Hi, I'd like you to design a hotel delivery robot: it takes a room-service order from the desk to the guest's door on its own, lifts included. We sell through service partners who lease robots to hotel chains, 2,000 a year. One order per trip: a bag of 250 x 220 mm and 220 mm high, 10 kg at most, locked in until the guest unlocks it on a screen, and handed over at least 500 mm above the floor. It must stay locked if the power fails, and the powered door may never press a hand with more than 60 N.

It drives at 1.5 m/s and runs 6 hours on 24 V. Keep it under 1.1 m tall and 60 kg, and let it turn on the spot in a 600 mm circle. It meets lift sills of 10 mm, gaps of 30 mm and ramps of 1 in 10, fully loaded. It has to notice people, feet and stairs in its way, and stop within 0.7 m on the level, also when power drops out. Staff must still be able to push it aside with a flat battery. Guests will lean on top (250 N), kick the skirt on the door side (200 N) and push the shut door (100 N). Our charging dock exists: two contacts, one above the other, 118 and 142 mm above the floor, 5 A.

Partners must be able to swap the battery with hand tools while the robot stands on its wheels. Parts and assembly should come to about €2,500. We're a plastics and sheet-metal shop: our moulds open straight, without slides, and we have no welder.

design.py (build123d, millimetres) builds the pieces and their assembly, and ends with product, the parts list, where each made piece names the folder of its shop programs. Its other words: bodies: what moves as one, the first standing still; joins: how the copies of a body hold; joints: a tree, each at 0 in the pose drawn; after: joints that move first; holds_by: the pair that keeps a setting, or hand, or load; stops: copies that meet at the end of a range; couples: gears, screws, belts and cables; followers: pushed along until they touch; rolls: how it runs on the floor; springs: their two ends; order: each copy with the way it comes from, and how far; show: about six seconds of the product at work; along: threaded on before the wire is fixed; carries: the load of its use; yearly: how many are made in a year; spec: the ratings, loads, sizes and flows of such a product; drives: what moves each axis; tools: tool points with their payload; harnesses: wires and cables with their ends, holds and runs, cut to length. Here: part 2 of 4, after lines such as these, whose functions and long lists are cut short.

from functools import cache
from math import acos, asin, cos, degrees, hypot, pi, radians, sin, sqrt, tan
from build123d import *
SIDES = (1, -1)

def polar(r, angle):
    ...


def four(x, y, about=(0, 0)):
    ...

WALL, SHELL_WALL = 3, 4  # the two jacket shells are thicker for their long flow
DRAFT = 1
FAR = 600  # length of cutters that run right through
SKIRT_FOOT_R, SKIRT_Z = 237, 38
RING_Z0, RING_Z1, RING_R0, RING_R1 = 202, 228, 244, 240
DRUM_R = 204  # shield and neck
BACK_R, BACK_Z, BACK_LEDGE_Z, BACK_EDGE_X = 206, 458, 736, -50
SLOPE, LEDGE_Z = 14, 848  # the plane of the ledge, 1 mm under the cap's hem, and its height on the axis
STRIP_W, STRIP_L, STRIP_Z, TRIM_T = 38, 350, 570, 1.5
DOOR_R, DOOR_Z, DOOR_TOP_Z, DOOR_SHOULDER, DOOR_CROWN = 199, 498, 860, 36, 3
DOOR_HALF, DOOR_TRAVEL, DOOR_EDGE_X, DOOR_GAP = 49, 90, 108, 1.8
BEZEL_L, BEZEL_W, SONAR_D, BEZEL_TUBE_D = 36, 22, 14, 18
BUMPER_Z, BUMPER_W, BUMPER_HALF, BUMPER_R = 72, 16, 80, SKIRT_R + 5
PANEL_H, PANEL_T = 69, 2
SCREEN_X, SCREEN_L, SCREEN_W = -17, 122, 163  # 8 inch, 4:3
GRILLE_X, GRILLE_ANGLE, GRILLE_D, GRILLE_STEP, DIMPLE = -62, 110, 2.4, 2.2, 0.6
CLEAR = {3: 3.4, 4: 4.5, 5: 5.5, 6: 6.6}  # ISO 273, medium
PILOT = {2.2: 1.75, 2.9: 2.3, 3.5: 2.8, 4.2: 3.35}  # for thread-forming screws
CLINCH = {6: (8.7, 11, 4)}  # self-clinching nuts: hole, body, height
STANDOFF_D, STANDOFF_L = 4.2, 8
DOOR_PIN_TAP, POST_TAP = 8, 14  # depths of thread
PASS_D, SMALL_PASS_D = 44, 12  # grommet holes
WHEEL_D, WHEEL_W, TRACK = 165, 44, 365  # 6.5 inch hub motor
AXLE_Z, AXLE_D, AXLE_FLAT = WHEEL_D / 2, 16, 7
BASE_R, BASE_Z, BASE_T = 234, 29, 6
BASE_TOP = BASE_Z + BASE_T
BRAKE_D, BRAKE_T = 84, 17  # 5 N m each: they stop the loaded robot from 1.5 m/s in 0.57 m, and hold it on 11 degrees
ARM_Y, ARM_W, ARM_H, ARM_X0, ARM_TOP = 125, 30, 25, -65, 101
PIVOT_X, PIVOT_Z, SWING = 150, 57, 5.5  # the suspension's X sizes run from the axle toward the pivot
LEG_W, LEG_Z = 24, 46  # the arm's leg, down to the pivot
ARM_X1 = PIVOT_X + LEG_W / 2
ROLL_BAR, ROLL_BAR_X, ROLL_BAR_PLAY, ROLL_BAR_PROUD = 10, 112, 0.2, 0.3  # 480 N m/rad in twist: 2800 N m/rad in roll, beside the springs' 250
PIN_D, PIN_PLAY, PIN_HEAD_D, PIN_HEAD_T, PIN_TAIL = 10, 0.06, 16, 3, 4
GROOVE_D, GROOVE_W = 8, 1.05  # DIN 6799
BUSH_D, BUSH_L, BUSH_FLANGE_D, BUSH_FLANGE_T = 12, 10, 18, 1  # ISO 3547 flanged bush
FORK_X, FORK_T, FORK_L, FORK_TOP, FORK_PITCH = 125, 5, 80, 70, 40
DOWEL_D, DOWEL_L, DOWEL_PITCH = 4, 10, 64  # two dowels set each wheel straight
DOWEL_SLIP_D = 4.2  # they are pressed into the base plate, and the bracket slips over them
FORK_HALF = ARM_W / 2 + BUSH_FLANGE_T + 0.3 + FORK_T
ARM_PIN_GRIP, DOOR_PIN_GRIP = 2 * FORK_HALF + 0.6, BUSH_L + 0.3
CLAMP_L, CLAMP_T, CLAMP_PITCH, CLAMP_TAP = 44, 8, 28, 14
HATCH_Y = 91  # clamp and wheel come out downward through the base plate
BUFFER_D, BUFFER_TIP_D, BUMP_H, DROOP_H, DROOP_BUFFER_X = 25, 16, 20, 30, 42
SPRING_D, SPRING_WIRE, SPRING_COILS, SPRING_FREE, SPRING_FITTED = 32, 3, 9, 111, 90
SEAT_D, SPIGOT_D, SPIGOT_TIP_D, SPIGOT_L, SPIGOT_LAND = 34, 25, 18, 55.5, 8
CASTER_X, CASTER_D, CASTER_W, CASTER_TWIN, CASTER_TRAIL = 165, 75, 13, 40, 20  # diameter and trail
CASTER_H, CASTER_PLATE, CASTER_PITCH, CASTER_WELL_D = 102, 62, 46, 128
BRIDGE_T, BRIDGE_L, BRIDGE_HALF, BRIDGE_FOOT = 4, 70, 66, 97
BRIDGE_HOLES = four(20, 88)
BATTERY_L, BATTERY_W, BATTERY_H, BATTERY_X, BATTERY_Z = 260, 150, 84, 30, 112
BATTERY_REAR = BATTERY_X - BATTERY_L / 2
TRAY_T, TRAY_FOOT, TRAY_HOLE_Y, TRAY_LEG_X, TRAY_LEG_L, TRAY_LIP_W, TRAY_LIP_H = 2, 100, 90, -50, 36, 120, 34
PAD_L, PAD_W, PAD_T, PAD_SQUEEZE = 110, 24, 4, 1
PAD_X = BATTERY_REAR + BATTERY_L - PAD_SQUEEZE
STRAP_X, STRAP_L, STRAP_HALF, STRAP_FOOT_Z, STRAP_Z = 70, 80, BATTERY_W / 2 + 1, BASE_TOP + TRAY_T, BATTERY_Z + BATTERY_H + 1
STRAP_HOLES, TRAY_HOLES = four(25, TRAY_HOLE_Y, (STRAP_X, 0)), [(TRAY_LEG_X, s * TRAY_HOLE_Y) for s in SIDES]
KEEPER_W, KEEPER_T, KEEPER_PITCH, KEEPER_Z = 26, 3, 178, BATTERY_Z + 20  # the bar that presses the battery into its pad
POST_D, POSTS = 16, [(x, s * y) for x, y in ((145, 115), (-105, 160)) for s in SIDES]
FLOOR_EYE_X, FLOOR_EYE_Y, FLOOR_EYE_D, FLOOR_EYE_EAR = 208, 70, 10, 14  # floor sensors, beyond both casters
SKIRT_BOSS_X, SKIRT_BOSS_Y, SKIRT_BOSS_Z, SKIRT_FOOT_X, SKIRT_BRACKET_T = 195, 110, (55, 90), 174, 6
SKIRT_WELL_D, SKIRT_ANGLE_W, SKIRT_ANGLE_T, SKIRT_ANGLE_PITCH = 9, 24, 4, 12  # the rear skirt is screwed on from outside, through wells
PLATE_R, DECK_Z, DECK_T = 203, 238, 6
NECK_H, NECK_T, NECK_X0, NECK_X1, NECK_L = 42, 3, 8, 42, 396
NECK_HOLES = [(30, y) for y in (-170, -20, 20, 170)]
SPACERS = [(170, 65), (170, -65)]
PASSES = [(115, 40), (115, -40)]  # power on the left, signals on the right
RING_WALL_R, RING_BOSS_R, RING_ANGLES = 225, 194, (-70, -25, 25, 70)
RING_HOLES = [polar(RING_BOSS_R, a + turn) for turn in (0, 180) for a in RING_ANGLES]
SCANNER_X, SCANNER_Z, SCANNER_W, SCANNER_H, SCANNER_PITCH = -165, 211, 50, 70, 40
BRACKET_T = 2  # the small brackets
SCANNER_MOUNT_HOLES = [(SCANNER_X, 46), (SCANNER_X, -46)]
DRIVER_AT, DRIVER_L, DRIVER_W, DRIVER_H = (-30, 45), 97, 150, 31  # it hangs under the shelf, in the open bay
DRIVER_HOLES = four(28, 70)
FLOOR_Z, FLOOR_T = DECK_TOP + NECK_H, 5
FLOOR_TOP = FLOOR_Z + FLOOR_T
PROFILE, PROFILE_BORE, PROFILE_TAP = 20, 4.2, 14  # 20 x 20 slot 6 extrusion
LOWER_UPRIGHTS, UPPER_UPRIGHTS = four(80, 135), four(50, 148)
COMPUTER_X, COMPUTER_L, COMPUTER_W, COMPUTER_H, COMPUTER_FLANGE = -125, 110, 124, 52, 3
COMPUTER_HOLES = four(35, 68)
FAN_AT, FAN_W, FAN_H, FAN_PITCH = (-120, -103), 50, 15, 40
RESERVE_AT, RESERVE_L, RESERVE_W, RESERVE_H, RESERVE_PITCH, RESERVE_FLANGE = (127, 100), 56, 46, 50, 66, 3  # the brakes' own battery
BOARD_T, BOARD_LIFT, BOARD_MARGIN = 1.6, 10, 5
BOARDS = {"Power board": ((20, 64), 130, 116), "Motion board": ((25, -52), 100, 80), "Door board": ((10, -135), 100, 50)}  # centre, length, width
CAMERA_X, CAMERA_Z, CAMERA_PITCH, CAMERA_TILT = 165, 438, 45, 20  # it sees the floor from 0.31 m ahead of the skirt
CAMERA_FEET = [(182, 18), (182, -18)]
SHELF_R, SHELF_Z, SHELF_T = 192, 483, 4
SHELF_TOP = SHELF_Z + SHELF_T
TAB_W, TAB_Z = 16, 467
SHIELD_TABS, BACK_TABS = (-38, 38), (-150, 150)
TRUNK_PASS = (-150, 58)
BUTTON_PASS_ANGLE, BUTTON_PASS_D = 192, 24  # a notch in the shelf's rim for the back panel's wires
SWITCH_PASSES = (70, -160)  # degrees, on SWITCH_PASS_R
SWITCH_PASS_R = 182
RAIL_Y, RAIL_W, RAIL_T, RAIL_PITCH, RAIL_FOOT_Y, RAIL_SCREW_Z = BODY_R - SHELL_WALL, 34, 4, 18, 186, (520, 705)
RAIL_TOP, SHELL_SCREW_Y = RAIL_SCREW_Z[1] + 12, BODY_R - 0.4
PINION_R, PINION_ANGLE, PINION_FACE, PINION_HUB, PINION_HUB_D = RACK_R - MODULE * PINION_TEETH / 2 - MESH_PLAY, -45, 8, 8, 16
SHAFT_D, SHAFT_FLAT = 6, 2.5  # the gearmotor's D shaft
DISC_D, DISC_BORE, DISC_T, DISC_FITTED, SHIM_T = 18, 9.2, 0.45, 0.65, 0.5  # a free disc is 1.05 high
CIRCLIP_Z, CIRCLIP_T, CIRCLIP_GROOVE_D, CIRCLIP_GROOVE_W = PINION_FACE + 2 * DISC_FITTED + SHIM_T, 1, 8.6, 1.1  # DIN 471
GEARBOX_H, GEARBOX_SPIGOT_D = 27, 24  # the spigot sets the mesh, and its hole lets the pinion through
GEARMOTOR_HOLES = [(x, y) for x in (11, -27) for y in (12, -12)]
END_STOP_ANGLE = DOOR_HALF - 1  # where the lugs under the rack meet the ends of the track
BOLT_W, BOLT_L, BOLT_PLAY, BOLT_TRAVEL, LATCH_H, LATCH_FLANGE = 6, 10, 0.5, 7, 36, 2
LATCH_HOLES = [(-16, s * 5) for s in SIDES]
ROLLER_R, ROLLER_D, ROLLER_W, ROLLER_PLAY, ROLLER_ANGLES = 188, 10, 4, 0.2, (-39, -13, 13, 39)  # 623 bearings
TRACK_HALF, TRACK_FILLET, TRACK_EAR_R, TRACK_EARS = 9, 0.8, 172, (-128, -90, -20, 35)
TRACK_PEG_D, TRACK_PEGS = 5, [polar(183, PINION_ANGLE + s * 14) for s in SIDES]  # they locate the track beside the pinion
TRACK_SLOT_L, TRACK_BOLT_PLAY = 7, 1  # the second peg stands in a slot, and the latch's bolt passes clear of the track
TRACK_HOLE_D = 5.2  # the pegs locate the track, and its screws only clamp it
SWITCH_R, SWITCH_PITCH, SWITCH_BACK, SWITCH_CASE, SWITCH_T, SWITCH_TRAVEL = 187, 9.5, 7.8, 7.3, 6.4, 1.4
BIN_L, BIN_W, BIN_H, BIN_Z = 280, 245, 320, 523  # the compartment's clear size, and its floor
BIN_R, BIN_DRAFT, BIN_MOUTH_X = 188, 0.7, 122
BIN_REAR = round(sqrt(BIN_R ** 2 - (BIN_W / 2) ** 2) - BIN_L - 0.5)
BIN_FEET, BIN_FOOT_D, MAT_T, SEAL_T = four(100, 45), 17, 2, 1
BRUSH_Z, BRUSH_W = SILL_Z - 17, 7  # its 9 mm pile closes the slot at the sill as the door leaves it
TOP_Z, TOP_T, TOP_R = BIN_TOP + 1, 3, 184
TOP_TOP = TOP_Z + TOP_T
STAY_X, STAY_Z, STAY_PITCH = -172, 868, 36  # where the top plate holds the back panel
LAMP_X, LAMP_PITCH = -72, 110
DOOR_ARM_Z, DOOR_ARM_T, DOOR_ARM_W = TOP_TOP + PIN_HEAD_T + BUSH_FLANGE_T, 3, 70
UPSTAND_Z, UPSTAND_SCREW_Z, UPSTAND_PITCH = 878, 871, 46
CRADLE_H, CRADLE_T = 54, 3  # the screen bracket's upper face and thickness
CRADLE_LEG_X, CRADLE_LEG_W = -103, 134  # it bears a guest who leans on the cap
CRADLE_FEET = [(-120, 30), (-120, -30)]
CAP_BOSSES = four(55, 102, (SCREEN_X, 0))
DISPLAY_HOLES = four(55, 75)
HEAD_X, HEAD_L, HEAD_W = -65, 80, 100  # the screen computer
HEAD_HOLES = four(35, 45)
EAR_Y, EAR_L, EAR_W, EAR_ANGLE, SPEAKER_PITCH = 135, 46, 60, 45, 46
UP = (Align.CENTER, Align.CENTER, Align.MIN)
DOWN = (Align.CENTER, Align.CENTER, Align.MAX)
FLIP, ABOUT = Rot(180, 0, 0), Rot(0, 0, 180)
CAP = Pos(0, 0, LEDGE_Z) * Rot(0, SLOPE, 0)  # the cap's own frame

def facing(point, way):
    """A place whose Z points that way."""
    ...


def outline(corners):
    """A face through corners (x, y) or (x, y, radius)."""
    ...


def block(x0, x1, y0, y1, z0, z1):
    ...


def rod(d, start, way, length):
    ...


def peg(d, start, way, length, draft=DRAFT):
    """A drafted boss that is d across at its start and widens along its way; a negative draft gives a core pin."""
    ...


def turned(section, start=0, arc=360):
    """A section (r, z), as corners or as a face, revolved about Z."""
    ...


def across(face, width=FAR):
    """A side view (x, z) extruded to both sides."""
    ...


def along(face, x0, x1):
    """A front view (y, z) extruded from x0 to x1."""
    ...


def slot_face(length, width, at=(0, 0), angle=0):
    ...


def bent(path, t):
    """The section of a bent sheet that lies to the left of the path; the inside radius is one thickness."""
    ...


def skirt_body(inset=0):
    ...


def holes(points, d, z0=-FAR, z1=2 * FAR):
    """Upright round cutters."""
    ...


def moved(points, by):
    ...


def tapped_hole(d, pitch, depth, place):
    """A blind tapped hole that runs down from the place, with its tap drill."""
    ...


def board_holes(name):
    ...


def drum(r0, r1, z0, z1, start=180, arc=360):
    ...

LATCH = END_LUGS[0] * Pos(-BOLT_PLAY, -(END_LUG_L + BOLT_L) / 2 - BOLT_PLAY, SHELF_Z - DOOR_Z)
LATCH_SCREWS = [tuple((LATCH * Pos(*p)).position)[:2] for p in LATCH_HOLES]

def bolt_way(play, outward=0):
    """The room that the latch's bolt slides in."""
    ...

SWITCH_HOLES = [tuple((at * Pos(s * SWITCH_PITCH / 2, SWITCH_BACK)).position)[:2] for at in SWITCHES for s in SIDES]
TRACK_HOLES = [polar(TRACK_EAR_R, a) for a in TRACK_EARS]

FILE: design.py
def make_track():
    floor, top, half = SHELF_TOP + WALL, DOOR_Z - 0.05, ROLLER_D / 2 + ROLLER_PLAY
    start, arc = -DOOR_HALF - DOOR_TRAVEL, 2 * DOOR_HALF + DOOR_TRAVEL
    with BuildPart() as track:
        add(drum(ROLLER_R - TRACK_HALF, ROLLER_R + TRACK_HALF, SHELF_TOP, floor, start - 5, arc + 10))
        add(LATCH * bolt_way(TRACK_BOLT_PLAY), mode=Mode.SUBTRACT)
        toe = half - TRACK_FILLET - 0.1
        rail = [(toe, SHELF_TOP), (TRACK_HALF, SHELF_TOP), (TRACK_HALF, floor), (half + 2.8, floor, TRACK_FILLET), (half + 2.6, top),
                (half + 0.05, top), (half - 0.05, floor, TRACK_FILLET), (toe, floor)]
        for s in SIDES:
            add(turned([(ROLLER_R + s * r, *rest) for r, *rest in rail], start, arc))
        for s, angle in ((1, END_STOP_ANGLE), (-1, -END_STOP_ANGLE - DOOR_TRAVEL)):  # end walls, which spare the switches
            wall = outline([(s * y, z) for y, z in ((-0.05, floor), (WALL, floor), (WALL - 0.1, top), (0.05, top))])
            add(Rot(0, 0, angle) * along(wall, ROLLER_R - half - 1, ROLLER_R + half + 1))
        for a in TRACK_EARS:
            extrude(Rot(0, 0, a) * Pos(0, 0, SHELF_TOP) * slot_face(26, 14, (TRACK_EAR_R + 6, 0)), amount=WALL)
        add([peg(5, (*at, DOOR_Z - 1), (0, 0, -1), DOOR_Z - 1 - floor) for at in SWITCH_HOLES])
        add([peg(PILOT[2.2] + 0.1, (*at, DOOR_Z), (0, 0, -1), DOOR_Z - SHELF_TOP, -0.6) for at in SWITCH_HOLES], mode=Mode.SUBTRACT)
        add([peg(TRACK_PEG_D - 0.05, (*at, SHELF_TOP), (0, 0, -1), WALL, -DRAFT) for at in TRACK_PEGS])
        add(holes(TRACK_HOLES, TRACK_HOLE_D) + holes(RAIL_FEET, CLEAR[4]), mode=Mode.SUBTRACT)
    return track.part


def make_door_arm():
    half = DOOR_ARM_W / 2
    with BuildPart() as arm:
        add(across(bent([(-20, DOOR_ARM_Z), (DOOR_EDGE_X, DOOR_ARM_Z), (DOOR_EDGE_X, UPSTAND_Z)], DOOR_ARM_T), DOOR_ARM_W))
        extrude(outline([(-15, -14, 12), (90, -half), (120, -half), (120, half), (90, half), (-15, 14, 12)]), amount=2 * FAR, mode=Mode.INTERSECT)
        add(holes([(0, 0)], BUSH_D), mode=Mode.SUBTRACT)
        add([rod(3, (90, s * UPSTAND_PITCH / 2, UPSTAND_SCREW_Z), (1, 0, 0), 30) for s in SIDES], mode=Mode.SUBTRACT)
    return arm.part


# ================================================================ frame
FORK_HOLES, DOWELS = ([(-FORK_X + i * pitch / 2, s * ARM_Y) for s in SIDES for i in SIDES] for pitch in (FORK_PITCH, DOWEL_PITCH))
FLOOR_EYES, FLOOR_EYE_SCREWS = four(FLOOR_EYE_X, FLOOR_EYE_Y), four(FLOOR_EYE_X, FLOOR_EYE_Y + FLOOR_EYE_EAR)
CASTER_FEET = [p for s in SIDES for p in moved(BRIDGE_HOLES, (s * CASTER_X, 0))]
DROOP_BUFFERS = [(-DROOP_BUFFER_X, s * ARM_Y) for s in SIDES]
SKIRT_FEET = [(SKIRT_FOOT_X, s * SKIRT_BOSS_Y) for s in SIDES]
SKIRT_ANGLE_FEET = [(-x, y + s * SKIRT_ANGLE_PITCH / 2) for x, y in SKIRT_FEET for s in SIDES]
RESERVE_HOLES = [(RESERVE_AT[0] + s * RESERVE_PITCH / 2, RESERVE_AT[1]) for s in SIDES]
DRIVER_SCREWS, REAR_CAMERA_FEET = moved(DRIVER_HOLES, DRIVER_AT), [(-x, y) for x, y in CAMERA_FEET]
BOARD_POSTS = [p for name, (centre, *_) in BOARDS.items() for p in moved(board_holes(name), centre)]
FAN_HOLES = four(FAN_PITCH / 2, FAN_PITCH / 2, FAN_AT)
RAIL_FEET = [(i * RAIL_PITCH / 2, s * RAIL_FOOT_Y) for s in SIDES for i in SIDES]
GEARMOTOR = Rot(0, 0, PINION_ANGLE) * Pos(PINION_R, 0, SHELF_Z)
GEARMOTOR_SCREWS = [tuple((GEARMOTOR * Pos(*p)).position)[:2] for p in GEARMOTOR_HOLES]
SWITCH_GROMMETS = [polar(SWITCH_PASS_R, a) for a in SWITCH_PASSES]
LAMP_HOLES = [(LAMP_X, s * LAMP_PITCH / 2) for s in SIDES]


def make_base_plate():
    with BuildPart() as plate:
        with BuildSketch():
            Circle(BASE_R)
            with GridLocations(0, TRACK, 1, 2):
                RectangleRounded(WHEEL_D + 5, WHEEL_W + 9, 8, mode=Mode.SUBTRACT)
            with GridLocations(0, TRACK / 2 + HATCH_Y, 1, 2):
                RectangleRounded(CLAMP_L + 2, TRACK / 2 - HATCH_Y, 8, mode=Mode.SUBTRACT)
            with GridLocations(0, TRACK - WHEEL_W, 1, 2):
                RectangleRounded(BRAKE_D + 8, 2 * BRAKE_T + 6, 4, mode=Mode.SUBTRACT)
            with GridLocations(2 * CASTER_X, 0, 2, 1):
                Circle(CASTER_WELL_D / 2, mode=Mode.SUBTRACT)
        extrude(amount=BASE_T)
        for points, d in ((POSTS, CLEAR[6]), (SKIRT_FEET, CLEAR[4]), (CASTER_FEET + DROOP_BUFFERS + FORK_HOLES, 6), (STRAP_HOLES + TRAY_HOLES, 5),
                          (SKIRT_ANGLE_FEET, 4), (DOWELS, DOWEL_D), (FLOOR_EYES, FLOOR_EYE_D + 0.4), (FLOOR_EYE_SCREWS, 3)):
            with Locations(*points):
                Hole(d / 2)
    return plate.part


def hat(half, foot, z0, z1, t):
    """The front view of a hat section: its feet stand on z0, its crown lies on z1, and half is its inside half width."""
    return bent([(-foot, z0), (-half, z0), (-half, z1), (half, z1), (half, z0), (foot, z0)], t)


def make_caster_bridge():
    with BuildPart() as bridge:
        add(along(hat(BRIDGE_HALF, BRIDGE_FOOT, BASE_TOP, CASTER_H, BRIDGE_T), -BRIDGE_L / 2, BRIDGE_L / 2))
        with Locations(*BRIDGE_HOLES, *four(CASTER_PITCH / 2, CASTER_PITCH / 2)):
            Hole(CLEAR[6] / 2)
    return bridge.part


def make_pivot_bracket():
    with BuildPart() as fork:
        add(along(bent([(-FORK_HALF, FORK_TOP), (-FORK_HALF, BASE_TOP), (FORK_HALF, BASE_TOP), (FORK_HALF, FORK_TOP)], FORK_T), -FORK_L / 2, FORK_L / 2))
        add(rod(PIN_D, (PIVOT_X - FORK_X, -FORK_HALF, PIVOT_Z), (0, 1, 0), 2 * FORK_HALF), mode=Mode.SUBTRACT)
        with GridLocations(FORK_PITCH, 0, 2, 1):
            Hole(CLEAR[6] / 2)
        with GridLocations(DOWEL_PITCH, 0, 2, 1):
            Hole(DOWEL_SLIP_D / 2)
    return fork.part


def make_swing_arm():
    """The axle's centre is the origin; its seat opens downward, where the clamp bears on the axle's flat."""
    top, foot, leg = ARM_TOP - AXLE_Z, LEG_Z - AXLE_Z, ARM_X1 - LEG_W
    under = top - ARM_H
    with BuildPart() as arm:
        add(across(outline([(ARM_X0, top), (ARM_X0, under), (leg, under), (leg, foot), (ARM_X1, foot), (ARM_X1, top)]), ARM_W))
        with Locations(Plane.XZ * Pos(PIVOT_X, PIVOT_Z - AXLE_Z)):
            Hole(BUSH_D / 2)
        chamfer(arm.edges().filter_by(GeomType.CIRCLE), 0.4)
        add(across(slot_face(2 * AXLE_D, AXLE_D, (0, -AXLE_D / 2), 90)), mode=Mode.SUBTRACT)
        with Locations((ROLL_BAR_X, 0, top)):
            Box(ROLL_BAR + ROLL_BAR_PLAY, ARM_W, ROLL_BAR - ROLL_BAR_PROUD, align=DOWN, mode=Mode.SUBTRACT)
        Hole(6 / 2)  # M6, for the buffer
        add([tapped_hole(6, 1, CLAMP_TAP, at * Pos(s * CLAMP_PITCH / 2, 0)) for at in (Pos(0, 0, under) * FLIP, Pos(ROLL_BAR_X, 0, top)) for s in SIDES],
            mode=Mode.SUBTRACT)
    return arm.part


def make_roll_bar():
    """A torsion bar, clamped in both swing arms: they rise together freely, and hold the body upright between them."""
    with BuildPart() as bar:
        Box(ROLL_BAR, 2 * ARM_Y + ARM_W, ROLL_BAR)
    return bar.part


def make_axle_clamp():
    with BuildPart() as clamp:
        Box(CLAMP_L, ARM_W, CLAMP_T, align=UP)
        with GridLocations(CLAMP_PITCH, 0, 2, 1):
            Hole(CLEAR[6] / 2)
    return clamp.part


def pin(grip):
    """A headed pin; it stands on its head's bearing face."""
    r, end = (PIN_D - PIN_PLAY) / 2, grip + PIN_TAIL
    with BuildPart() as part:
        with BuildSketch(Plane.XZ):
            Polygon((0, -PIN_HEAD_T), (PIN_HEAD_D / 2, -PIN_HEAD_T), (PIN_HEAD_D / 2, 0), (r, 0), (r, grip), (GROOVE_D / 2, grip),
                    (GROOVE_D / 2, grip + GROOVE_W),
                    (r, grip + GROOVE_W), (r, end - 0.8), (r - 0.8, end), (0, end), align=None)
        revolve(axis=Axis.Z)
    return part.part


def make_arm_pin():
    return pin(ARM_PIN_GRIP)


def make_door_pin():
    with BuildPart() as part:
        add(pin(DOOR_PIN_GRIP))
        add(tapped_hole(5, 0.8, DOOR_PIN_TAP, Pos(0, 0, -PIN_HEAD_T) * FLIP), mode=Mode.SUBTRACT)
    return part.part


def post(length):
    with BuildPart() as part:
        Cylinder(POST_D / 2, length, align=UP)
        chamfer(part.edges().filter_by(GeomType.CIRCLE), 0.5)
        add([tapped_hole(6, 1, POST_TAP, at) for at in (FLIP, Pos(0, 0, length))], mode=Mode.SUBTRACT)
    return part.part


def make_deck_post():
    return post(DECK_Z - BASE_TOP)


def make_neck_spacer():
    return post(NECK_H)


SEAT_L = DECK_Z - ARM_TOP - SPRING_FITTED


def make_spring_post():
    """The spring's seat is the origin; the spigot's tip ends the wheel's upward travel."""
    with BuildPart() as part:
        with BuildSketch(Plane.XZ):
            Polygon((0, -SPIGOT_L), (SPIGOT_TIP_D / 2, -SPIGOT_L), (SPIGOT_D / 2, -SPIGOT_LAND), (SPIGOT_D / 2, 0), (SEAT_D / 2, 0), (SEAT_D / 2, SEAT_L),
                    (0, SEAT_L), align=None)
        revolve(axis=Axis.Z)
        add(tapped_hole(6, 1, POST_TAP, Pos(0, 0, SEAT_L)), mode=Mode.SUBTRACT)
    return part.part


def tube(outer, bore, length):
    with BuildPart() as part:
        Cylinder(outer / 2, length, align=UP)
        Hole(bore / 2)
    return part.part


def make_spring():
    return tube(SPRING_D, SPRING_D - 2 * SPRING_WIRE, SPRING_FITTED)


KEEPER_HOLES = [facing((BATTERY_REAR, s * KEEPER_PITCH / 2, KEEPER_Z), (-1, 0, 0)) for s in SIDES]


def make_battery_tray():
    """A table on four legs, with a lip for the pad ahead and two tabs for the keeper behind."""
    under, top, lip, half = BATTERY_Z - TRAY_T, BATTERY_Z + TRAY_LIP_H, PAD_X + PAD_T + TRAY_T, BATTERY_W / 2 - TRAY_T
    rear, front, ear = BATTERY_REAR + 2 * TRAY_T, lip - 2 * TRAY_T, (KEEPER_PITCH + KEEPER_W) / 2
    with BuildPart() as tray:
        add([block(rear, front, TRAY_T - half, half - TRAY_T, under, BATTERY_Z), block(rear, rear + 20, -ear, ear, under, BATTERY_Z)])
        add([along(hat(half, TRAY_FOOT, BASE_TOP, under, TRAY_T), x - length / 2, x + length / 2) for x, length in ((STRAP_X, STRAP_L), (TRAY_LEG_X, TRAY_LEG_L))])
        add(across(bent([(front - 5, under), (lip, under), (lip, top)], TRAY_T), TRAY_LIP_W))
        add([Pos(0, s * KEEPER_PITCH / 2) * across(bent([(BATTERY_REAR, top), (BATTERY_REAR, under), (rear + 5, under)], TRAY_T), KEEPER_W) for s in SIDES])
        fillet(tray.edges().filter_by(Axis.X).group_by(Axis.Z)[-1], 4)
        with Locations(*KEEPER_HOLES):
            Hole(CLINCH[6][0] / 2, 2 * TRAY_T)
        add(holes(STRAP_HOLES + TRAY_HOLES, CLEAR[5]), mode=Mode.SUBTRACT)
    return tray.part


def make_battery_keeper():
    with BuildPart() as keeper:
        with BuildSketch():
            RectangleRounded(KEEPER_PITCH + KEEPER_W, KEEPER_W, 4)
        extrude(amount=KEEPER_T)
        with GridLocations(KEEPER_PITCH, 0, 2, 1):
            Hole(CLEAR[6] / 2)
    return keeper.part


def make_battery_strap():
    with BuildPart() as strap:
        add(along(hat(STRAP_HALF, TRAY_FOOT, STRAP_FOOT_Z, STRAP_Z, TRAY_T), -STRAP_L / 2, STRAP_L / 2))
        with Locations(*moved(STRAP_HOLES, (-STRAP_X, 0))):
            Hole(CLEAR[5] / 2)
    return strap.part


PAD = [(i * PAD_L / 2, j * PAD_W / 2, 4) for i, j in ((1, 1), (-1, 1), (-1, -1), (1, -1))]


def make_battery_pad():
    with BuildPart() as pad:
        extrude(outline(PAD), amount=PAD_T)
    return pad.part


def skirt_bracket(width, t, feet, foot_d, boss_d):
    with BuildPart() as bracket:
        add(across(bent([(SKIRT_FOOT_X - 8, BASE_TOP), (SKIRT_BOSS_X, BASE_TOP), (SKIRT_BOSS_X, SKIRT_BOSS_Z[1] + 8)], t), width))
        add(holes([(SKIRT_FOOT_X, y) for y in feet], foot_d), mode=Mode.SUBTRACT)
        add([rod(boss_d, (0, 0, z), (1, 0, 0), FAR) for z in SKIRT_BOSS_Z], mode=Mode.SUBTRACT)
    return bracket.part


def make_skirt_bracket():
    """It comes and goes with the front skirt; its holes are drilled after bending."""
    return skirt_bracket(18, SKIRT_BRACKET_T, [0], 4, CLEAR[4])


def make_skirt_angle():
    """It stays on the base plate, and is tapped for the rear skirt's screws."""
    return skirt_bracket(SKIRT_ANGLE_W, SKIRT_ANGLE_T, [s * SKIRT_ANGLE_PITCH / 2 for s in SIDES], CLEAR[4], 4)


SPRING_POSTS = [(0, s * ARM_Y) for s in SIDES]


def make_deck():
    with BuildPart() as deck:
        with BuildSketch():
            Circle(PLATE_R)
            with Locations((SCANNER_X, 0)):
                RectangleRounded(SCANNER_W + 3, SCANNER_W + 3, 4, mode=Mode.SUBTRACT)
        extrude(amount=DECK_T)
        for points, d in ((POSTS + SPRING_POSTS + NECK_HOLES + SPACERS, CLEAR[6]), (PASSES, PASS_D), (RING_HOLES, CLEAR[4]), (SCANNER_MOUNT_HOLES, 4)):
            with Locations(*points):
                Hole(d / 2)
    return deck.part


def make_scanner_mount():
    with BuildPart() as mount:
        add(along(hat(SCANNER_W / 2 + 7, 54, DECK_Z - BRACKET_T, SCANNER_Z - BRACKET_T, BRACKET_T), -SCANNER_W / 2, SCANNER_W / 2))
        add(holes(moved(SCANNER_MOUNT_HOLES, (-SCANNER_X, 0)), CLEAR[4]) + holes([(0, s * SCANNER_PITCH / 2) for s in SIDES], CLEAR[3]), mode=Mode.SUBTRACT)
    return mount.part


def make_neck_bracket():
    with BuildPart() as neck:
        add(across(bent([(NECK_X1, NECK_H), (NECK_X0, NECK_H), (NECK_X0, 0), (NECK_X1, 0)], NECK_T), NECK_L))
        fillet(neck.edges().filter_by(Axis.Z).group_by(Axis.X)[-1], 6)
        with Locations(*NECK_HOLES):
            Hole(CLINCH[6][0] / 2)
    return neck.part


def make_floor_plate():
    with BuildPart() as plate:
        with BuildSketch():
            Circle(PLATE_R)
            for k, length in enumerate((28, 42, 46, 42, 28)):  # the fan's grille
                with Locations((FAN_AT[0], FAN_AT[1] + (k - 2) * 10)):
                    SlotOverall(length, 5.5, mode=Mode.SUBTRACT)
        extrude(amount=FLOOR_T)
        for points, d in ((NECK_HOLES + SPACERS, CLEAR[6]), (LOWER_UPRIGHTS, CLEAR[5]), (PASSES, PASS_D),
                          (moved(COMPUTER_HOLES, (COMPUTER_X, 0)) + CAMERA_FEET + RESERVE_HOLES, 4), (BOARD_POSTS + FAN_HOLES, 3)):
            with Locations(*points):
                Hole(d / 2)
    return plate.part


def profile_outline():
    h = PROFILE / 2
    side = [(h, 1 - h), (h, -3), (h - 1.8, -3), (h - 1.8, -5.5), (h - 3.3, -5.5), (4, -2.8), (4, 2.8), (h - 3.3, 5.5), (h - 1.8, 5.5), (h - 1.8, 3),
            (h, 3), (h, h - 1)]
    return [(x * c - y * s, x * s + y * c) for c, s in ((1, 0), (0, 1), (-1, 0), (0, -1)) for x, y in side]


def upright(length):
    with BuildPart() as part:
        extrude(outline(profile_outline()), amount=length)
        Hole(PROFILE_BORE / 2)
        with Locations((0, 0, 0), (0, 0, length)):
            Hole(5 / 2, PROFILE_TAP)
    return part.part


def make_lower_upright():
    return upright(SHELF_Z - FLOOR_TOP)


def make_upper_upright():
    return upright(TOP_Z - SHELF_TOP)


CAMERA = Pos(CAMERA_X, 0, CAMERA_Z) * Rot(0, CAMERA_TILT, 0)
CAMERA_STANDS = [Pos(), Pos(0, 0, SHELF_TOP - FLOOR_TOP) * ABOUT]  # the second sees feet, steps and table tops in the way of travel
CAMERAS = [at * CAMERA for at in CAMERA_STANDS]
CAMERA_SCREWS = [CAMERA * facing((-BRACKET_T, s * CAMERA_PITCH / 2, 0), (-1, 0, 0)) for s in SIDES]
CAMERA_TIP, CAMERA_KNEE = (tuple((CAMERA * Pos(-BRACKET_T, 0, z)).position)[::2] for z in (12, -22))


def make_camera_bracket():
    with BuildPart() as bracket:
        add(across(bent([CAMERA_TIP, CAMERA_KNEE, (CAMERA_KNEE[0], FLOOR_TOP), (CAMERA_FEET[0][0] + 9, FLOOR_TOP)], BRACKET_T), CAMERA_PITCH + 13))
        fillet(bracket.edges().filter_by(Axis.X.located(CAMERA)).group_by(Axis.Z)[-1], 4)
        add(holes(CAMERA_FEET, CLEAR[4]), mode=Mode.SUBTRACT)
        with Locations(*CAMERA_SCREWS):
            Hole(CLEAR[3] / 2, 2 * BRACKET_T)
    return bracket.part


def make_shelf():
    with BuildPart() as shelf:
        with Locations((0, 0, SHELF_Z)):
            Cylinder(SHELF_R, SHELF_T, align=UP)
        for angles, cover in ((SHIELD_TABS, DRUM_R), (BACK_TABS, BACK_R)):
            face = sqrt((cover - WALL) ** 2 - (TAB_W / 2) ** 2)
            tab = across(bent([(face, TAB_Z - 7), (face, SHELF_TOP), (SHELF_R - 10, SHELF_TOP)], SHELF_T), TAB_W) - rod(4, (0, 0, TAB_Z), (1, 0, 0), FAR)
            add([Rot(0, 0, a) * tab for a in angles])
        for points, d in ((LOWER_UPRIGHTS + UPPER_UPRIGHTS, CLEAR[5]), (BIN_FEET + TRACK_HOLES + RAIL_FEET + DRIVER_SCREWS + REAR_CAMERA_FEET, 4),
                          ([polar(PINION_R, PINION_ANGLE)], GEARBOX_SPIGOT_D), (GEARMOTOR_SCREWS + LATCH_SCREWS, 3), (TRACK_PEGS[:1], TRACK_PEG_D),
                          ([TRUNK_PASS], PASS_D), (SWITCH_GROMMETS, SMALL_PASS_D), ([polar(SHELF_R, BUTTON_PASS_ANGLE)], BUTTON_PASS_D)):
            add(holes(points, d), mode=Mode.SUBTRACT)
        extrude(slot_face(TRACK_SLOT_L, TRACK_PEG_D, TRACK_PEGS[1], PINION_ANGLE + 90), amount=SHELF_TOP, mode=Mode.SUBTRACT)
        add(LATCH * bolt_way(BOLT_PLAY, BOLT_W), mode=Mode.SUBTRACT)  # this notch backs the bolt when a locked door is forced
    return shelf.part


def make_side_rail():
    with BuildPart() as rail:
        add(along(bent([(RAIL_FOOT_Y - 8, SHELF_Z - RAIL_T), (RAIL_Y, SHELF_Z - RAIL_T), (RAIL_Y, RAIL_TOP)], RAIL_T), -RAIL_W / 2, RAIL_W / 2))
        fillet(rail.edges().filter_by(Axis.Y).group_by(Axis.Z)[-1], 4)
        add(holes(RAIL_FEET[:2], CLEAR[4]), mode=Mode.SUBTRACT)
        add([rod(3, (s * RAIL_PITCH / 2, 0, z), (0, 1, 0), FAR) for s in SIDES for z in RAIL_SCREW_Z], mode=Mode.SUBTRACT)
    return rail.part


def make_top_plate():
    rear, side = BIN_REAR - 8, UPPER_UPRIGHTS[0][1] + 12
    with BuildPart() as plate:
        with BuildSketch(Plane.XY.offset(TOP_Z)):
            add(outline([(rear, -side), (100, -side), (100, side), (rear, side)]))
            Circle(TOP_R, mode=Mode.INTERSECT)
            with Locations((LAMP_X, 0)):
                SlotOverall(LAMP_PITCH - 19, 13, rotation=90, mode=Mode.SUBTRACT)
        extrude(amount=TOP_T)
        add(across(bent([(STAY_X, STAY_Z + 8), (STAY_X, TOP_Z), (rear + 5, TOP_Z)], TOP_T), STAY_PITCH + 16))
        add([rod(CLEAR[4], (0, s * STAY_PITCH / 2, STAY_Z), (-1, 0, 0), FAR) for s in SIDES], mode=Mode.SUBTRACT)
        add(holes(UPPER_UPRIGHTS + [(0, 0)], CLEAR[5]) + holes(CRADLE_FEET, 4) + holes(LAMP_HOLES, 3), mode=Mode.SUBTRACT)
    return plate.part


SPEAKERS = [Pos(GRILLE_X, s * EAR_Y, CRADLE_H - CRADLE_T) * Rot(-s * EAR_ANGLE, 0, 0) * Pos(0, s * (EAR_L / 2 + 2), CRADLE_T) * Rot(0, 0, 90 - 90 * s)
            for s in SIDES]


def make_screen_bracket():
    under = CRADLE_H - CRADLE_T
    in_cap = lambda x, z: tuple((CAP.inverse() * Pos(x, 0, z)).position)[::2]
    toe, heel = in_cap(CRADLE_FEET[0][0] - 10, TOP_TOP), in_cap(CRADLE_LEG_X, TOP_TOP)
    knee = (heel[0] - (under - heel[1]) * tan(radians(SLOPE)), under)
    out, down = polar(EAR_L, EAR_ANGLE)
    with BuildPart() as bracket:
        with BuildSketch(Plane.XY.offset(under)):
            add(outline([(-100, -112, 6), (50, -112, 6), (50, 112, 6), (-100, 112, 6)]))
            with Locations((15, 0)):
                RectangleRounded(40, 60, 6, mode=Mode.SUBTRACT)  # for the display's plug
        extrude(amount=CRADLE_T)
        add(across(bent([toe, heel, knee, (-90, under)], CRADLE_T), CRADLE_LEG_W))
        add(along(bent([(-EAR_Y - out, under - down), (-EAR_Y, under), (EAR_Y, under), (EAR_Y + out, under - down)], CRADLE_T), GRILLE_X - EAR_W / 2,
                  GRILLE_X + EAR_W / 2))
        for points, d in ((CAP_BOSSES, 3), (moved(DISPLAY_HOLES, (SCREEN_X, 0)), CLEAR[3]), (moved(HEAD_HOLES, (HEAD_X, 0)), STANDOFF_D)):
            add(holes(points, d, under - 1, CRADLE_H + 1), mode=Mode.SUBTRACT)
        with Locations(*[CAP.inverse() * Pos(x, y, TOP_TOP) for x, y in CRADLE_FEET]):
            Hole(CLEAR[4] / 2, 4)
        with Locations(*SPEAKERS), GridLocations(SPEAKER_PITCH, 0, 2, 1):
            Hole(3 / 2, 4)
    return bracket.part


# ================================================================ standard parts
BUTTON_HEADS = {3: (5.7, 1.65, 2), 4: (7.6, 2.2, 2.5), 5: (9.5, 2.75, 3), 6: (10.5, 3.3, 4)}  # ISO 7380: across, high, key

PAN_HEADS = {2.2: (4.2, 1.8), 2.9: (5.5, 2.4), 3.5: (6.6, 2.9), 4.2: (8, 3.5)}
NUTS = {3: (5.5, 2.4, 4), 4: (7, 3.2, 5), 6: (10, 5.2, 7)}  # across, high (ISO 4032), high with a locking ring (ISO 10511)


def hexagon(flats, z0, z1):
    return Solid.extrude(Pos(0, 0, z0) * outline([polar(flats / sqrt(3), 60 * k) for k in range(6)]), (0, 0, z1 - z0))


@cache
def button_screw(d, length):
    head, high, key = BUTTON_HEADS[d]
    with BuildPart() as screw:
        add(turned([(0, -length), (0.4 * d, -length), (d / 2, 0.1 * d - length), (d / 2, 0), (head / 2, 0), (head / 2, 0.15 * high), (0.45 * head, 0.4 * high),
                    (0.24 * head, high), (0, high)]))
        add(hexagon(key, 0.4 * high, high), mode=Mode.SUBTRACT)
    return screw.part


@cache
def sunk_screw(d, length):
    with BuildPart() as screw:
        add(turned([(0, -length), (0.4 * d, -length), (d / 2, 0.1 * d - length), (d / 2, -0.62 * d), (1.12 * d, 0), (0, 0)]))
        add(hexagon(BUTTON_HEADS[d][2], -0.44 * d, 0), mode=Mode.SUBTRACT)
    return screw.part


def hex_screw(d, length):
    with BuildPart() as screw:
        add([turned([(0, -length), (0.39 * d, -length), (d / 2, 0.12 * d - length), (d / 2, 0), (0, 0)]), hexagon(NUTS[d][0], 0, 0.7 * d)])
    return screw.part


def wafer_screw(d, length):
    with BuildPart() as screw:
        add(turned([(0, -length), (0.4 * d, -length), (d / 2, 0.1 * d - length), (d / 2, 0), (d, 0), (d, 0.3 * d, 0.1 * d), (0, 0.3 * d)]))
        add(hexagon(d / 2, -0.2 * d, d), mode=Mode.SUBTRACT)
    return screw.part


@cache
def tapping_screw(d, length):
    head, high = PAN_HEADS[d]
    with BuildPart() as screw:
        add(turned([(0, -length), (0.1 * d, -length), (d / 2, 0.8 * d - length), (d / 2, 0), (head / 2, 0), (head / 2, 0.58 * high), (0.33 * head, high),
                    (0, high)]))
        with Locations((0, 0, high)):
            for turn in (0, 90):
                Box(0.55 * head, 0.12 * head, high, rotation=(0, 0, turn), mode=Mode.SUBTRACT)
    return screw.part


@cache
def nut(d):
    with BuildPart() as part:
        add(hexagon(NUTS[d][0], 0, NUTS[d][1]))
        Hole(d / 2)
    return part.part


@cache
def lock_nut(d):
    flats, body, high = NUTS[d]
    with BuildPart() as part:
        add([nut(d), turned([(d / 2, body), (0.47 * flats, body), (0.4 * flats, high), (d / 2, high)])])
    return part.part


def set_screw(d, length):
    with BuildPart() as screw:
        add(turned([(0, -length), (0.39 * d, -length), (d / 2, 0.12 * d - length), (d / 2, 0), (0, 0)]))
        add(hexagon(d / 2, -d / 2, 0), mode=Mode.SUBTRACT)
    return screw.part


def stud(d, length):
    return rod(d, (0, 0, 0), (0, 0, 1), length)


@cache
def clinch_nut(d):
    shank, body, high = CLINCH[d]
    return turned([(d / 2, -0.9), (shank / 2, -0.9), (shank / 2, 0), (body / 2, 0), (body / 2, high), (d / 2, high)])


def e_clip():
    with BuildPart() as clip:
        add(tube(2 * GROOVE_D, GROOVE_D, 1))
        add(block(0, GROOVE_D, -2.9, 2.9, 0, 1), mode=Mode.SUBTRACT)
    return clip.part


def slug(d, length, edge):
    """A dowel or a magnet."""
    return turned([(0, 0), (d / 2 - edge, 0), (d / 2, edge), (d / 2, length - edge), (d / 2 - edge, length), (0, length)])


def disc_spring():
    return turned([(DISC_BORE / 2, 0), (DISC_D / 2, DISC_FITTED - DISC_T), (DISC_D / 2, DISC_FITTED), (DISC_BORE / 2, DISC_T)])


def circlip():
    with BuildPart() as clip:
        add(tube(CIRCLIP_GROOVE_D + 3.4, CIRCLIP_GROOVE_D, CIRCLIP_T))
        add(block(CIRCLIP_GROOVE_D / 2 + 0.2, 7.5, -3, 3, 0, CIRCLIP_T))
        add([block(0, 8, -0.5, 0.5, 0, CIRCLIP_T), *holes([(6, s * 1.8) for s in SIDES], 1.2)], mode=Mode.SUBTRACT)
    return clip.part


def bush():
    return turned([(PIN_D / 2 + 0.02, 0), (BUSH_FLANGE_D / 2, 0), (BUSH_FLANGE_D / 2, BUSH_FLANGE_T), (BUSH_D / 2 + 0.02, BUSH_FLANGE_T),
                   (BUSH_D / 2 + 0.02, BUSH_L - 0.8), (BUSH_D / 2 - 0.4, BUSH_L), (PIN_D / 2 + 0.02, BUSH_L)])


def buffer(high):
    return turned([(0, -6), (3, -6), (3, 0), (BUFFER_D / 2, 0), (BUFFER_D / 2, 4), (BUFFER_TIP_D / 2, high), (0, high)])


def board_spacer():
    with BuildPart() as spacer:
        add([hexagon(5.5, 0, BOARD_LIFT), rod(3, (0, 0, -5), (0, 0, 1), 5)])
        add(rod(3, (0, 0, BOARD_LIFT), (0, 0, -1), 7), mode=Mode.SUBTRACT)
    return spacer.part


def grommet(hole, plate):
    r, lip = hole / 2, 3 if hole > 20 else 1.5
    return turned([(r - lip, -lip, lip / 2), (r + lip, -lip, lip / 2), (r + lip, 0), (r, 0), (r, plate), (r + lip, plate), (r + lip, plate + lip, lip / 2),
                   (r - lip, plate + lip, lip / 2)])


MOUNT_H = 4.5


def tie_mount():
    with BuildPart() as mount:
        Box(19, 19, 1.5, align=UP)
        Box(9, 7, MOUNT_H, align=UP)
        add(block(-2.6, 2.6, -5, 5, 1.5, 3.3), mode=Mode.SUBTRACT)
    return mount.part


# The hub motor's axis is Z, outward
HUB_HALF, RIM_R, MAGNET_R, STATOR_R, STATOR_HALF, HUB_SEAT_Z = WHEEL_W / 2, 66, 58, 54, 8, 10
AXLE_SHOULDER = ARM_Y + ARM_W / 2 - TRACK / 2
AXLE_END = AXLE_SHOULDER - ARM_W - 16


def hub_stator():
    with BuildPart() as stator:
        add(turned([(0, AXLE_END), (AXLE_D / 2 - 1, AXLE_END), (AXLE_D / 2 - 0.02, AXLE_END + 1), (AXLE_D / 2 - 0.02, AXLE_SHOULDER), (8.5, AXLE_SHOULDER),
                    (8.5, -HUB_SEAT_Z), (11, -HUB_SEAT_Z), (11, -2), (32, -2), (32, -STATOR_HALF), (STATOR_R, -STATOR_HALF), (STATOR_R, STATOR_HALF),
                    (32, STATOR_HALF), (32, 2), (11, 2), (11, HUB_SEAT_Z), (8.5, HUB_SEAT_Z), (8.5, HUB_SEAT_Z + 8), (0, HUB_SEAT_Z + 8)]))
        add(block(AXLE_FLAT, AXLE_D, -AXLE_D, AXLE_D, AXLE_END, AXLE_SHOULDER), mode=Mode.SUBTRACT)
        with PolarLocations(STATOR_R - 7, 27):
            Box(16, 3, 2 * STATOR_HALF, mode=Mode.SUBTRACT)
        with PolarLocations(STATOR_R - 8, 27, 180 / 27):
            Box(11, 7.6, 2 * STATOR_HALF + 10)  # the coils
    return stator.part


def hub_rotor():
    side = [(9, HUB_SEAT_Z + 9), (13, HUB_SEAT_Z + 9), (13, HUB_SEAT_Z + 7), (15, HUB_SEAT_Z + 7), (15, HUB_SEAT_Z), (19, HUB_SEAT_Z), (24, HUB_HALF - 5),
            (MAGNET_R, HUB_HALF - 5)]
    with BuildPart() as rotor:
        add(turned([(0, HUB_HALF), (0, HUB_SEAT_Z + 9), *side[1:], *[(r, -z) for r, z in side[::-1]], (9, -HUB_HALF), (40, -HUB_HALF), (46, 2 - HUB_HALF),
                    (RIM_R, 2 - HUB_HALF), (RIM_R, HUB_HALF - 2), (46, HUB_HALF - 2), (40, HUB_HALF)]))
        with PolarLocations(MAGNET_R - 1.4, 30):
            Box(3.4, 10, 2 * STATOR_HALF)  # the magnets
        with Locations((0, 0, 1 - HUB_HALF)), PolarLocations(RIM_R - 4.5, 6):
            Cylinder(3.5, 2)  # the cover's screws
    return rotor.part


def hub_brake():
    """Keyed on the axle; without current its springs clamp a disc that turns with the rim."""
    z0, z1 = -HUB_HALF - BRAKE_T, -HUB_HALF - 0.5
    return turned([(8.5, z0), (BRAKE_D / 2, z0, 2), (BRAKE_D / 2, z1), (8.5, z1)])


def tyre():
    return turned([(RIM_R, -HUB_HALF), (WHEEL_D / 2, -HUB_HALF, 8), (WHEEL_D / 2, HUB_HALF, 8), (RIM_R, HUB_HALF)])


CASTER_RACE_Z = CASTER_H - 10


def caster_plate():
    with BuildPart() as plate:
        with BuildSketch(Plane.XY.offset(CASTER_H)):
            RectangleRounded(CASTER_PLATE, CASTER_PLATE, 7)
            with GridLocations(CASTER_PITCH, CASTER_PITCH, 2, 2):
                Circle(CLEAR[6] / 2, mode=Mode.SUBTRACT)
        extrude(amount=-3)
        add(rod(44, (0, 0, CASTER_RACE_Z), (0, 0, 1), 7))
    return plate.part


def caster_fork():
    axle = CASTER_D / 2
    with BuildPart() as fork:
        add(rod(42, (0, 0, CASTER_RACE_Z - 0.1), (0, 0, -1), 9))
        add(across(outline([(15, CASTER_RACE_Z - 5), (-16, CASTER_RACE_Z - 5), (-CASTER_TRAIL - 16, axle - 11, 9), (-CASTER_TRAIL + 9, axle - 11, 9)]),
                   CASTER_TWIN - CASTER_W - 1))
        add(rod(8.1, (-CASTER_TRAIL, -CASTER_TWIN, axle), (0, 1, 0), 2 * CASTER_TWIN), mode=Mode.SUBTRACT)
    return fork.part


def caster_wheels():
    inner, outer = (CASTER_TWIN - CASTER_W) / 2, (CASTER_TWIN + CASTER_W) / 2
    half = [(4, inner, 0), (CASTER_D / 2, inner, 4), (CASTER_D / 2, outer, 4), (24, outer, 0), (22, outer - 2, 0), (0, outer - 2, 0)]
    return turned(half + [(r, -z, f) for r, z, f in half[::-1]])


def socket_box(at, out, width, height, depth, sunk=0):
    return Plane(origin=at, z_dir=out, x_dir=(0, 1, 0) if abs(out[1]) < 0.5 else (1, 0, 0)) * block(-width / 2, width / 2, -height / 2, height / 2, -depth, -sunk)


def sockets(places):
    """Mouths of sockets round their row of contacts: point, the way out, width, height, depth."""
    return [socket_box(at, out, w, h, d) - socket_box(at, out, 0.65 * w, 0.2 * h, d, 1) for at, out, w, h, d in places]


BATTERY_SOCKET, BATTERY_DATA = ((-BATTERY_L / 2, s * 56, BATTERY_H - 22) for s in SIDES)


def battery():
    with BuildPart() as pack:
        Box(BATTERY_L, BATTERY_W, BATTERY_H, align=UP)
        fillet(pack.edges(), 4)
        add(Pos(-BATTERY_L / 2, 0, BATTERY_H - 28) * (block(-24, 0, -42, 42, 0, 12) - block(-20, 0, -38, 38, 0, 12)))  # its handle
        add(sockets([(BATTERY_SOCKET, (-1, 0, 0), 16, 8.6, 8), (BATTERY_DATA, (-1, 0, 0), 8.2, 5, 4.5)]), mode=Mode.SUBTRACT)
    return pack.part


DRIVER_PORTS = {"left phases": (53, 16, 15), "left encoder": (32, 18.2, 5), "supply": (11, 16, 8.6), "bus": (-10, 10.2, 5),
                "right encoder": (-32, 18.2, 5), "right phases": (-53, 16, 15)}  # y, width, height
DRIVER_PORT_Z = -19


def servo_driver():
    with BuildPart() as driver:
        Box(DRIVER_L, DRIVER_W, 4, align=DOWN)
        Box(DRIVER_L, DRIVER_W - 22, DRIVER_H, align=DOWN)
        with Locations(*DRIVER_HOLES):
            Hole(CLEAR[4] / 2)
        add(sockets([((DRIVER_L / 2, y, DRIVER_PORT_Z), (1, 0, 0), w, h, 8) for y, w, h in DRIVER_PORTS.values()]), mode=Mode.SUBTRACT)
    return driver.part


def scanner():
    with BuildPart() as unit:
        with BuildSketch():
            RectangleRounded(SCANNER_W, SCANNER_W, 5)
        extrude(amount=35)
        add(turned([(0, 35), (24, 35), (21, SCANNER_H, 3), (0, SCANNER_H)]))
        with GridLocations(0, SCANNER_PITCH, 1, 2):
            Hole(3 / 2, 6)
    return unit.part


COMPUTER_PORTS = {"supply": (48, 10.6, 15, 8), "head": (18, 14, 13.4, 13), "scanner": (-2, 14, 13.4, 13),
                  "camera": (-24, 16.4, 8.4, 12), "serial": (-48, 12.7, 6, 5)}  # y, width, height, depth
COMPUTER_PORT_Z = 32
COMPUTER_SIDE_PORT = (0, COMPUTER_W / 2, COMPUTER_PORT_Z)


def computer():
    with BuildPart() as case:
        Box(COMPUTER_L, COMPUTER_W, COMPUTER_H, align=UP)
        Box(COMPUTER_L - 20, COMPUTER_W + 24, COMPUTER_FLANGE, align=UP)
        with Locations((0, 0, COMPUTER_H)), GridLocations(8, 0, 13, 1):
            Box(5, COMPUTER_W, 9, align=DOWN, mode=Mode.SUBTRACT)
        with Locations(*COMPUTER_HOLES):
            Hole(CLEAR[4] / 2)
        add(sockets([((COMPUTER_L / 2, y, COMPUTER_PORT_Z), (1, 0, 0), *size) for y, *size in COMPUTER_PORTS.values()]), mode=Mode.SUBTRACT)
        add(sockets([(COMPUTER_SIDE_PORT, (0, 1, 0), *COMPUTER_PORTS["camera"][1:])]), mode=Mode.SUBTRACT)
    return case.part


def reserve_battery():
    with BuildPart() as pack:
        Box(RESERVE_L, RESERVE_W, RESERVE_H, align=UP)
        fillet(pack.edges().filter_by(Axis.Z), 5)
        extrude(slot_face(RESERVE_PITCH + 11, 11), amount=RESERVE_FLANGE)
        with GridLocations(RESERVE_PITCH, 0, 2, 1):
            Hole(CLEAR[4] / 2)
    return pack.part


def fan():
    with BuildPart() as unit:
        with BuildSketch():
            RectangleRounded(FAN_W, FAN_W, 4)
            Circle(FAN_W / 2 - 1.5, mode=Mode.SUBTRACT)
            Circle(12)
            with PolarLocations(17.5, 7):
                Rectangle(13, 1.2)
            with GridLocations(FAN_PITCH, FAN_PITCH, 2, 2):
                Circle(CLEAR[3] / 2, mode=Mode.SUBTRACT)
        extrude(amount=FAN_H)
    return unit.part


CAMERA_SOCKET = (0, -36.5, 0)


def depth_camera():
    with BuildPart() as camera:
        add(along(slot_face(90, 25), 0, 25))
        add([rod(3, (0, s * CAMERA_PITCH / 2, 0), (1, 0, 0), 6) for s in SIDES] + [rod(9, (24, y, 0), (1, 0, 0), 1) for y in (-32, -17, 11, 32)],
            mode=Mode.SUBTRACT)
        add(sockets([(CAMERA_SOCKET, (-1, 0, 0), 12.2, 6.7, 6.5)]), mode=Mode.SUBTRACT)
    return camera.part


SONAR_L = 24


def sonar():
    with BuildPart() as sensor:
        add(turned([(0, TRIM_T), (SONAR_D / 2, TRIM_T, 1), (SONAR_D / 2, -8), (10, -8), (10, -SONAR_L), (0, -SONAR_L)]))
        add(sockets([((0, 0, -SONAR_L), (0, 0, -1), 5, 10.2, 4.5)]), mode=Mode.SUBTRACT)
    return sensor.part


LED_Z, LED_START, LED_ARC = RING_Z0 + 14, 10, 340


def led_strip():
    return drum(RING_WALL_R - 0.02, RING_WALL_R + 1.5, LED_Z - 5, LED_Z + 5, LED_START, LED_ARC)


RIM_LIP_R, RIM_EDGE_R, RIM_LIP, RIM_LEAD_ANGLE = BASE_R - 5, BASE_R + 9, 3, -23


def rim_edge():
    return turned([(RIM_LIP_R, -RIM_LIP), (RIM_EDGE_R, -RIM_LIP, 5), (RIM_EDGE_R, BASE_T + RIM_LIP, 5), (RIM_LIP_R, BASE_T + RIM_LIP), (RIM_LIP_R, BASE_T),
                   (BASE_R, BASE_T), (BASE_R, 0), (RIM_LIP_R, 0)])


def bumper():
    z0, z1 = BUMPER_Z - BUMPER_W / 2, BUMPER_Z + BUMPER_W / 2
    return turned([(SKIRT_FOOT_R, z0), (BUMPER_R, z0, 4), (BUMPER_R, z1, 4), (SKIRT_FOOT_R, z1)], 180 - BUMPER_HALF, 2 * BUMPER_HALF) - skirt_body()


FLOOR_EYE_H = 16


def floor_sensor():
    with BuildPart() as sensor:
        Box(14, 16, FLOOR_EYE_H, align=UP)
        extrude(slot_face(FLOOR_EYE_EAR + 8, 8, (0, FLOOR_EYE_EAR / 2), 90), amount=2)
        Cylinder(FLOOR_EYE_D / 2, BASE_T - 1, align=DOWN)
        add(holes([(0, FLOOR_EYE_EAR)], CLEAR[3]) + sockets([((0, 0, FLOOR_EYE_H), (0, 0, 1), 8.2, 5, 4.5)]), mode=Mode.SUBTRACT)
    return sensor.part


def sill_brush():
    on_lip = lambda z: (BIN_R + WALL + (z - BIN_Z + WALL) * tan(radians(BIN_DRAFT)), z)
    door, top = DOOR_R - WALL, BRUSH_Z + BRUSH_W
    root = on_lip(top)[0] + 0.8
    return turned([on_lip(BRUSH_Z), (root, BRUSH_Z), (root, top - 4), (door, top + 1), (door, top + 5), (door - 1.2, top + 5), (door - 1.2, top + 1.4),
                   (root, top - 1.8), (root, top), on_lip(top)], 1 - DOOR_HALF, 2 * DOOR_HALF - 2)


GEARMOTOR_TAIL = (-75, 0, -13)


def gearmotor():
    with BuildPart() as motor:
        add([block(-31, 15, -16, 16, -GEARBOX_H, 0), rod(24.4, GEARMOTOR_TAIL, (1, 0, 0), 44), Pos(0, 0, -1) * slug(GEARBOX_SPIGOT_D - 0.05, SHELF_T, 0.5)])
        add(holes(GEARMOTOR_HOLES, CLEAR[3]) + holes([(0, 0)], SHAFT_D + 0.06, -15) + sockets([(GEARMOTOR_TAIL, (-1, 0, 0), 14.2, 5, 4.5)]), mode=Mode.SUBTRACT)
    return motor.part


def gearmotor_shaft():
    tip = 20
    with BuildPart() as shaft:
        add(rod(SHAFT_D - 0.03, (0, 0, -15), (0, 0, 1), 15 + tip))
        add(block(-SHAFT_D, -SHAFT_FLAT, -SHAFT_D, SHAFT_D, SHELF_T, tip), mode=Mode.SUBTRACT)
    return shaft.part


def door_switch():
    """The tip of its pressed plunger lies at Y = 0."""
    with BuildPart() as switch:
        add(block(-10, 10, SWITCH_BACK - SWITCH_CASE, SWITCH_BACK + 3, -SWITCH_T / 2, SWITCH_T / 2))
        add(holes([(s * SWITCH_PITCH / 2, SWITCH_BACK) for s in SIDES], 2.4) + [block(-4.05, -0.95, 0, 5.5, -2.05, 2.05)], mode=Mode.SUBTRACT)
    return switch.part


def plunger():
    return block(-4, -1, 0, 5, -2, 2)


LATCH_LEAD = (-7, 0, -20)


def door_latch():
    with BuildPart() as latch:
        add([block(LATCH_LEAD[0], 7, -9, 9, -LATCH_H, 0), block(-21, 0, -9, 9, -LATCH_FLANGE, 0)])
        add([bolt_way(0.05), *holes([(0, 0)], 4.1), *holes(LATCH_HOLES, CLEAR[3])], mode=Mode.SUBTRACT)
    return latch.part


def latch_bolt():
    """The shutting door rides over its bevel. With the front shell off, its tail is pulled by hand."""
    half, tip = BOLT_L / 2, DOOR_Z - BOLT_PLAY - SHELF_Z
    with BuildPart() as bolt:
        add(along(outline([(-half, -BOLT_TRAVEL), (half, -BOLT_TRAVEL), (half, tip), (half - 1, tip), (-half, tip - BOLT_TRAVEL + BOLT_PLAY)]), -BOLT_W / 2, BOLT_W / 2))
        add(rod(4, (0, 0, 0), (0, 0, -1), LATCH_H + 12))
    return bolt.part


LAMP_SOCKET = (0, LAMP_PITCH / 2 - 5, 7)


def lamp():
    with BuildPart() as unit:
        Box(20, LAMP_PITCH + 10, 2, align=UP)
        Box(20, LAMP_PITCH - 10, 11, align=UP)
        extrude(slot_face(LAMP_PITCH - 20, 12, angle=90), amount=-TOP_T)
        with GridLocations(0, LAMP_PITCH, 1, 2):
            Hole(CLEAR[3] / 2)
        add(sockets([(LAMP_SOCKET, (0, 1, 0), 6.2, 4.8, 4.5)]), mode=Mode.SUBTRACT)
    return unit.part


STOP_DEPTH, BUTTON_DEPTH, STOP_TRAVEL, POWER_TRAVEL = 21, 28, 5, 3


def stop_button():
    """The short one-piece kind (as EAO series 84), whose contacts lie inside the threaded barrel."""
    return turned([(0, -STOP_DEPTH), (10, -STOP_DEPTH), (10, -12), (11, -12), (11, 0), (14, 0), (14, 4), (8.05, 5), (8.05, -4 - STOP_TRAVEL),
                   (0, -4 - STOP_TRAVEL)])


def stop_head():
    return turned([(0, -4), (8, -4), (8, 10), (15, 10), (15, 19, 4), (0, 20)])


def power_button():
    return turned([(0, -BUTTON_DEPTH), (8.5, -BUTTON_DEPTH), (8.5, -12), (9.5, -12), (9.5, 0), (11, 0), (10, 2), (7.55, 2), (7.55, -5 - POWER_TRAVEL),
                   (0, -5 - POWER_TRAVEL)])


def power_head():
    return turned([(0, -5), (7.5, -5), (7.5, 3, 0.5), (0, 3)])


def button_nut(d):
    with BuildPart() as part:
        add(hexagon(d + 4, 0, 3))
        Hole(d / 2)
    return part.part


DISPLAY_SOCKET = (35, 0, CRADLE_H)


def display():
    with BuildPart() as unit:
        with Locations((0, 0, CRADLE_H)):
            Box(SCREEN_L + 14, SCREEN_W + 14, PANEL_H - PANEL_T - WALL - CRADLE_H - 0.2, align=UP)
            Box(SCREEN_L, SCREEN_W, PANEL_H - CRADLE_H, align=UP)
        add(holes(DISPLAY_HOLES, 3, CRADLE_H, CRADLE_H + 6) + sockets([(DISPLAY_SOCKET, (0, 0, -1), 24, 5, 4)]), mode=Mode.SUBTRACT)
    return unit.part


HEAD_H = CRADLE_H - STANDOFF_L
HEAD_PORTS = {"network": ((-18, HEAD_W / 2, -9.5), (0, 1, 0), 14, 13.4, 13), "supply": ((2, HEAD_W / 2, -6), (0, 1, 0), 10.2, 6, 5),
              "left speaker": ((20, HEAD_W / 2, -5), (0, 1, 0), 6.2, 4.8, 4.5), "right speaker": ((20, -HEAD_W / 2, -5), (0, -1, 0), 6.2, 4.8, 4.5),
              "display": ((25, 0, -7), (0, 0, -1), 24, 5, 4)}


def screen_computer():
    with BuildPart() as unit:
        Box(HEAD_L, HEAD_W, BOARD_T, align=DOWN)
        add(block(-25, 5, -20, 15, -10, -BOARD_T))
        add([socket_box(at, out, w + 2, h + 2.6, d + 2) for at, out, w, h, d in HEAD_PORTS.values()])
        add(sockets(HEAD_PORTS.values()) + holes(HEAD_HOLES, 3.2), mode=Mode.SUBTRACT)
    return unit.part


def speaker():
    with BuildPart() as unit:
        extrude(slot_face(SPEAKER_PITCH + 9, 10), amount=2)
        add(turned([(0, 0), (18, 0), (18, 12), (16, 12), (6, 8), (0, 10)]))
        with GridLocations(SPEAKER_PITCH, 0, 2, 1):
            Hole(CLEAR[3] / 2)
    return unit.part


AERIAL_L, AERIAL_X, AERIAL_Y = 50, -6, 123  # stuck to the screen bracket by its earthed end; the rest stands clear of the steel


def aerial():
    return block(-7, 7, -AERIAL_L / 2, AERIAL_L / 2, 0, 1.6)
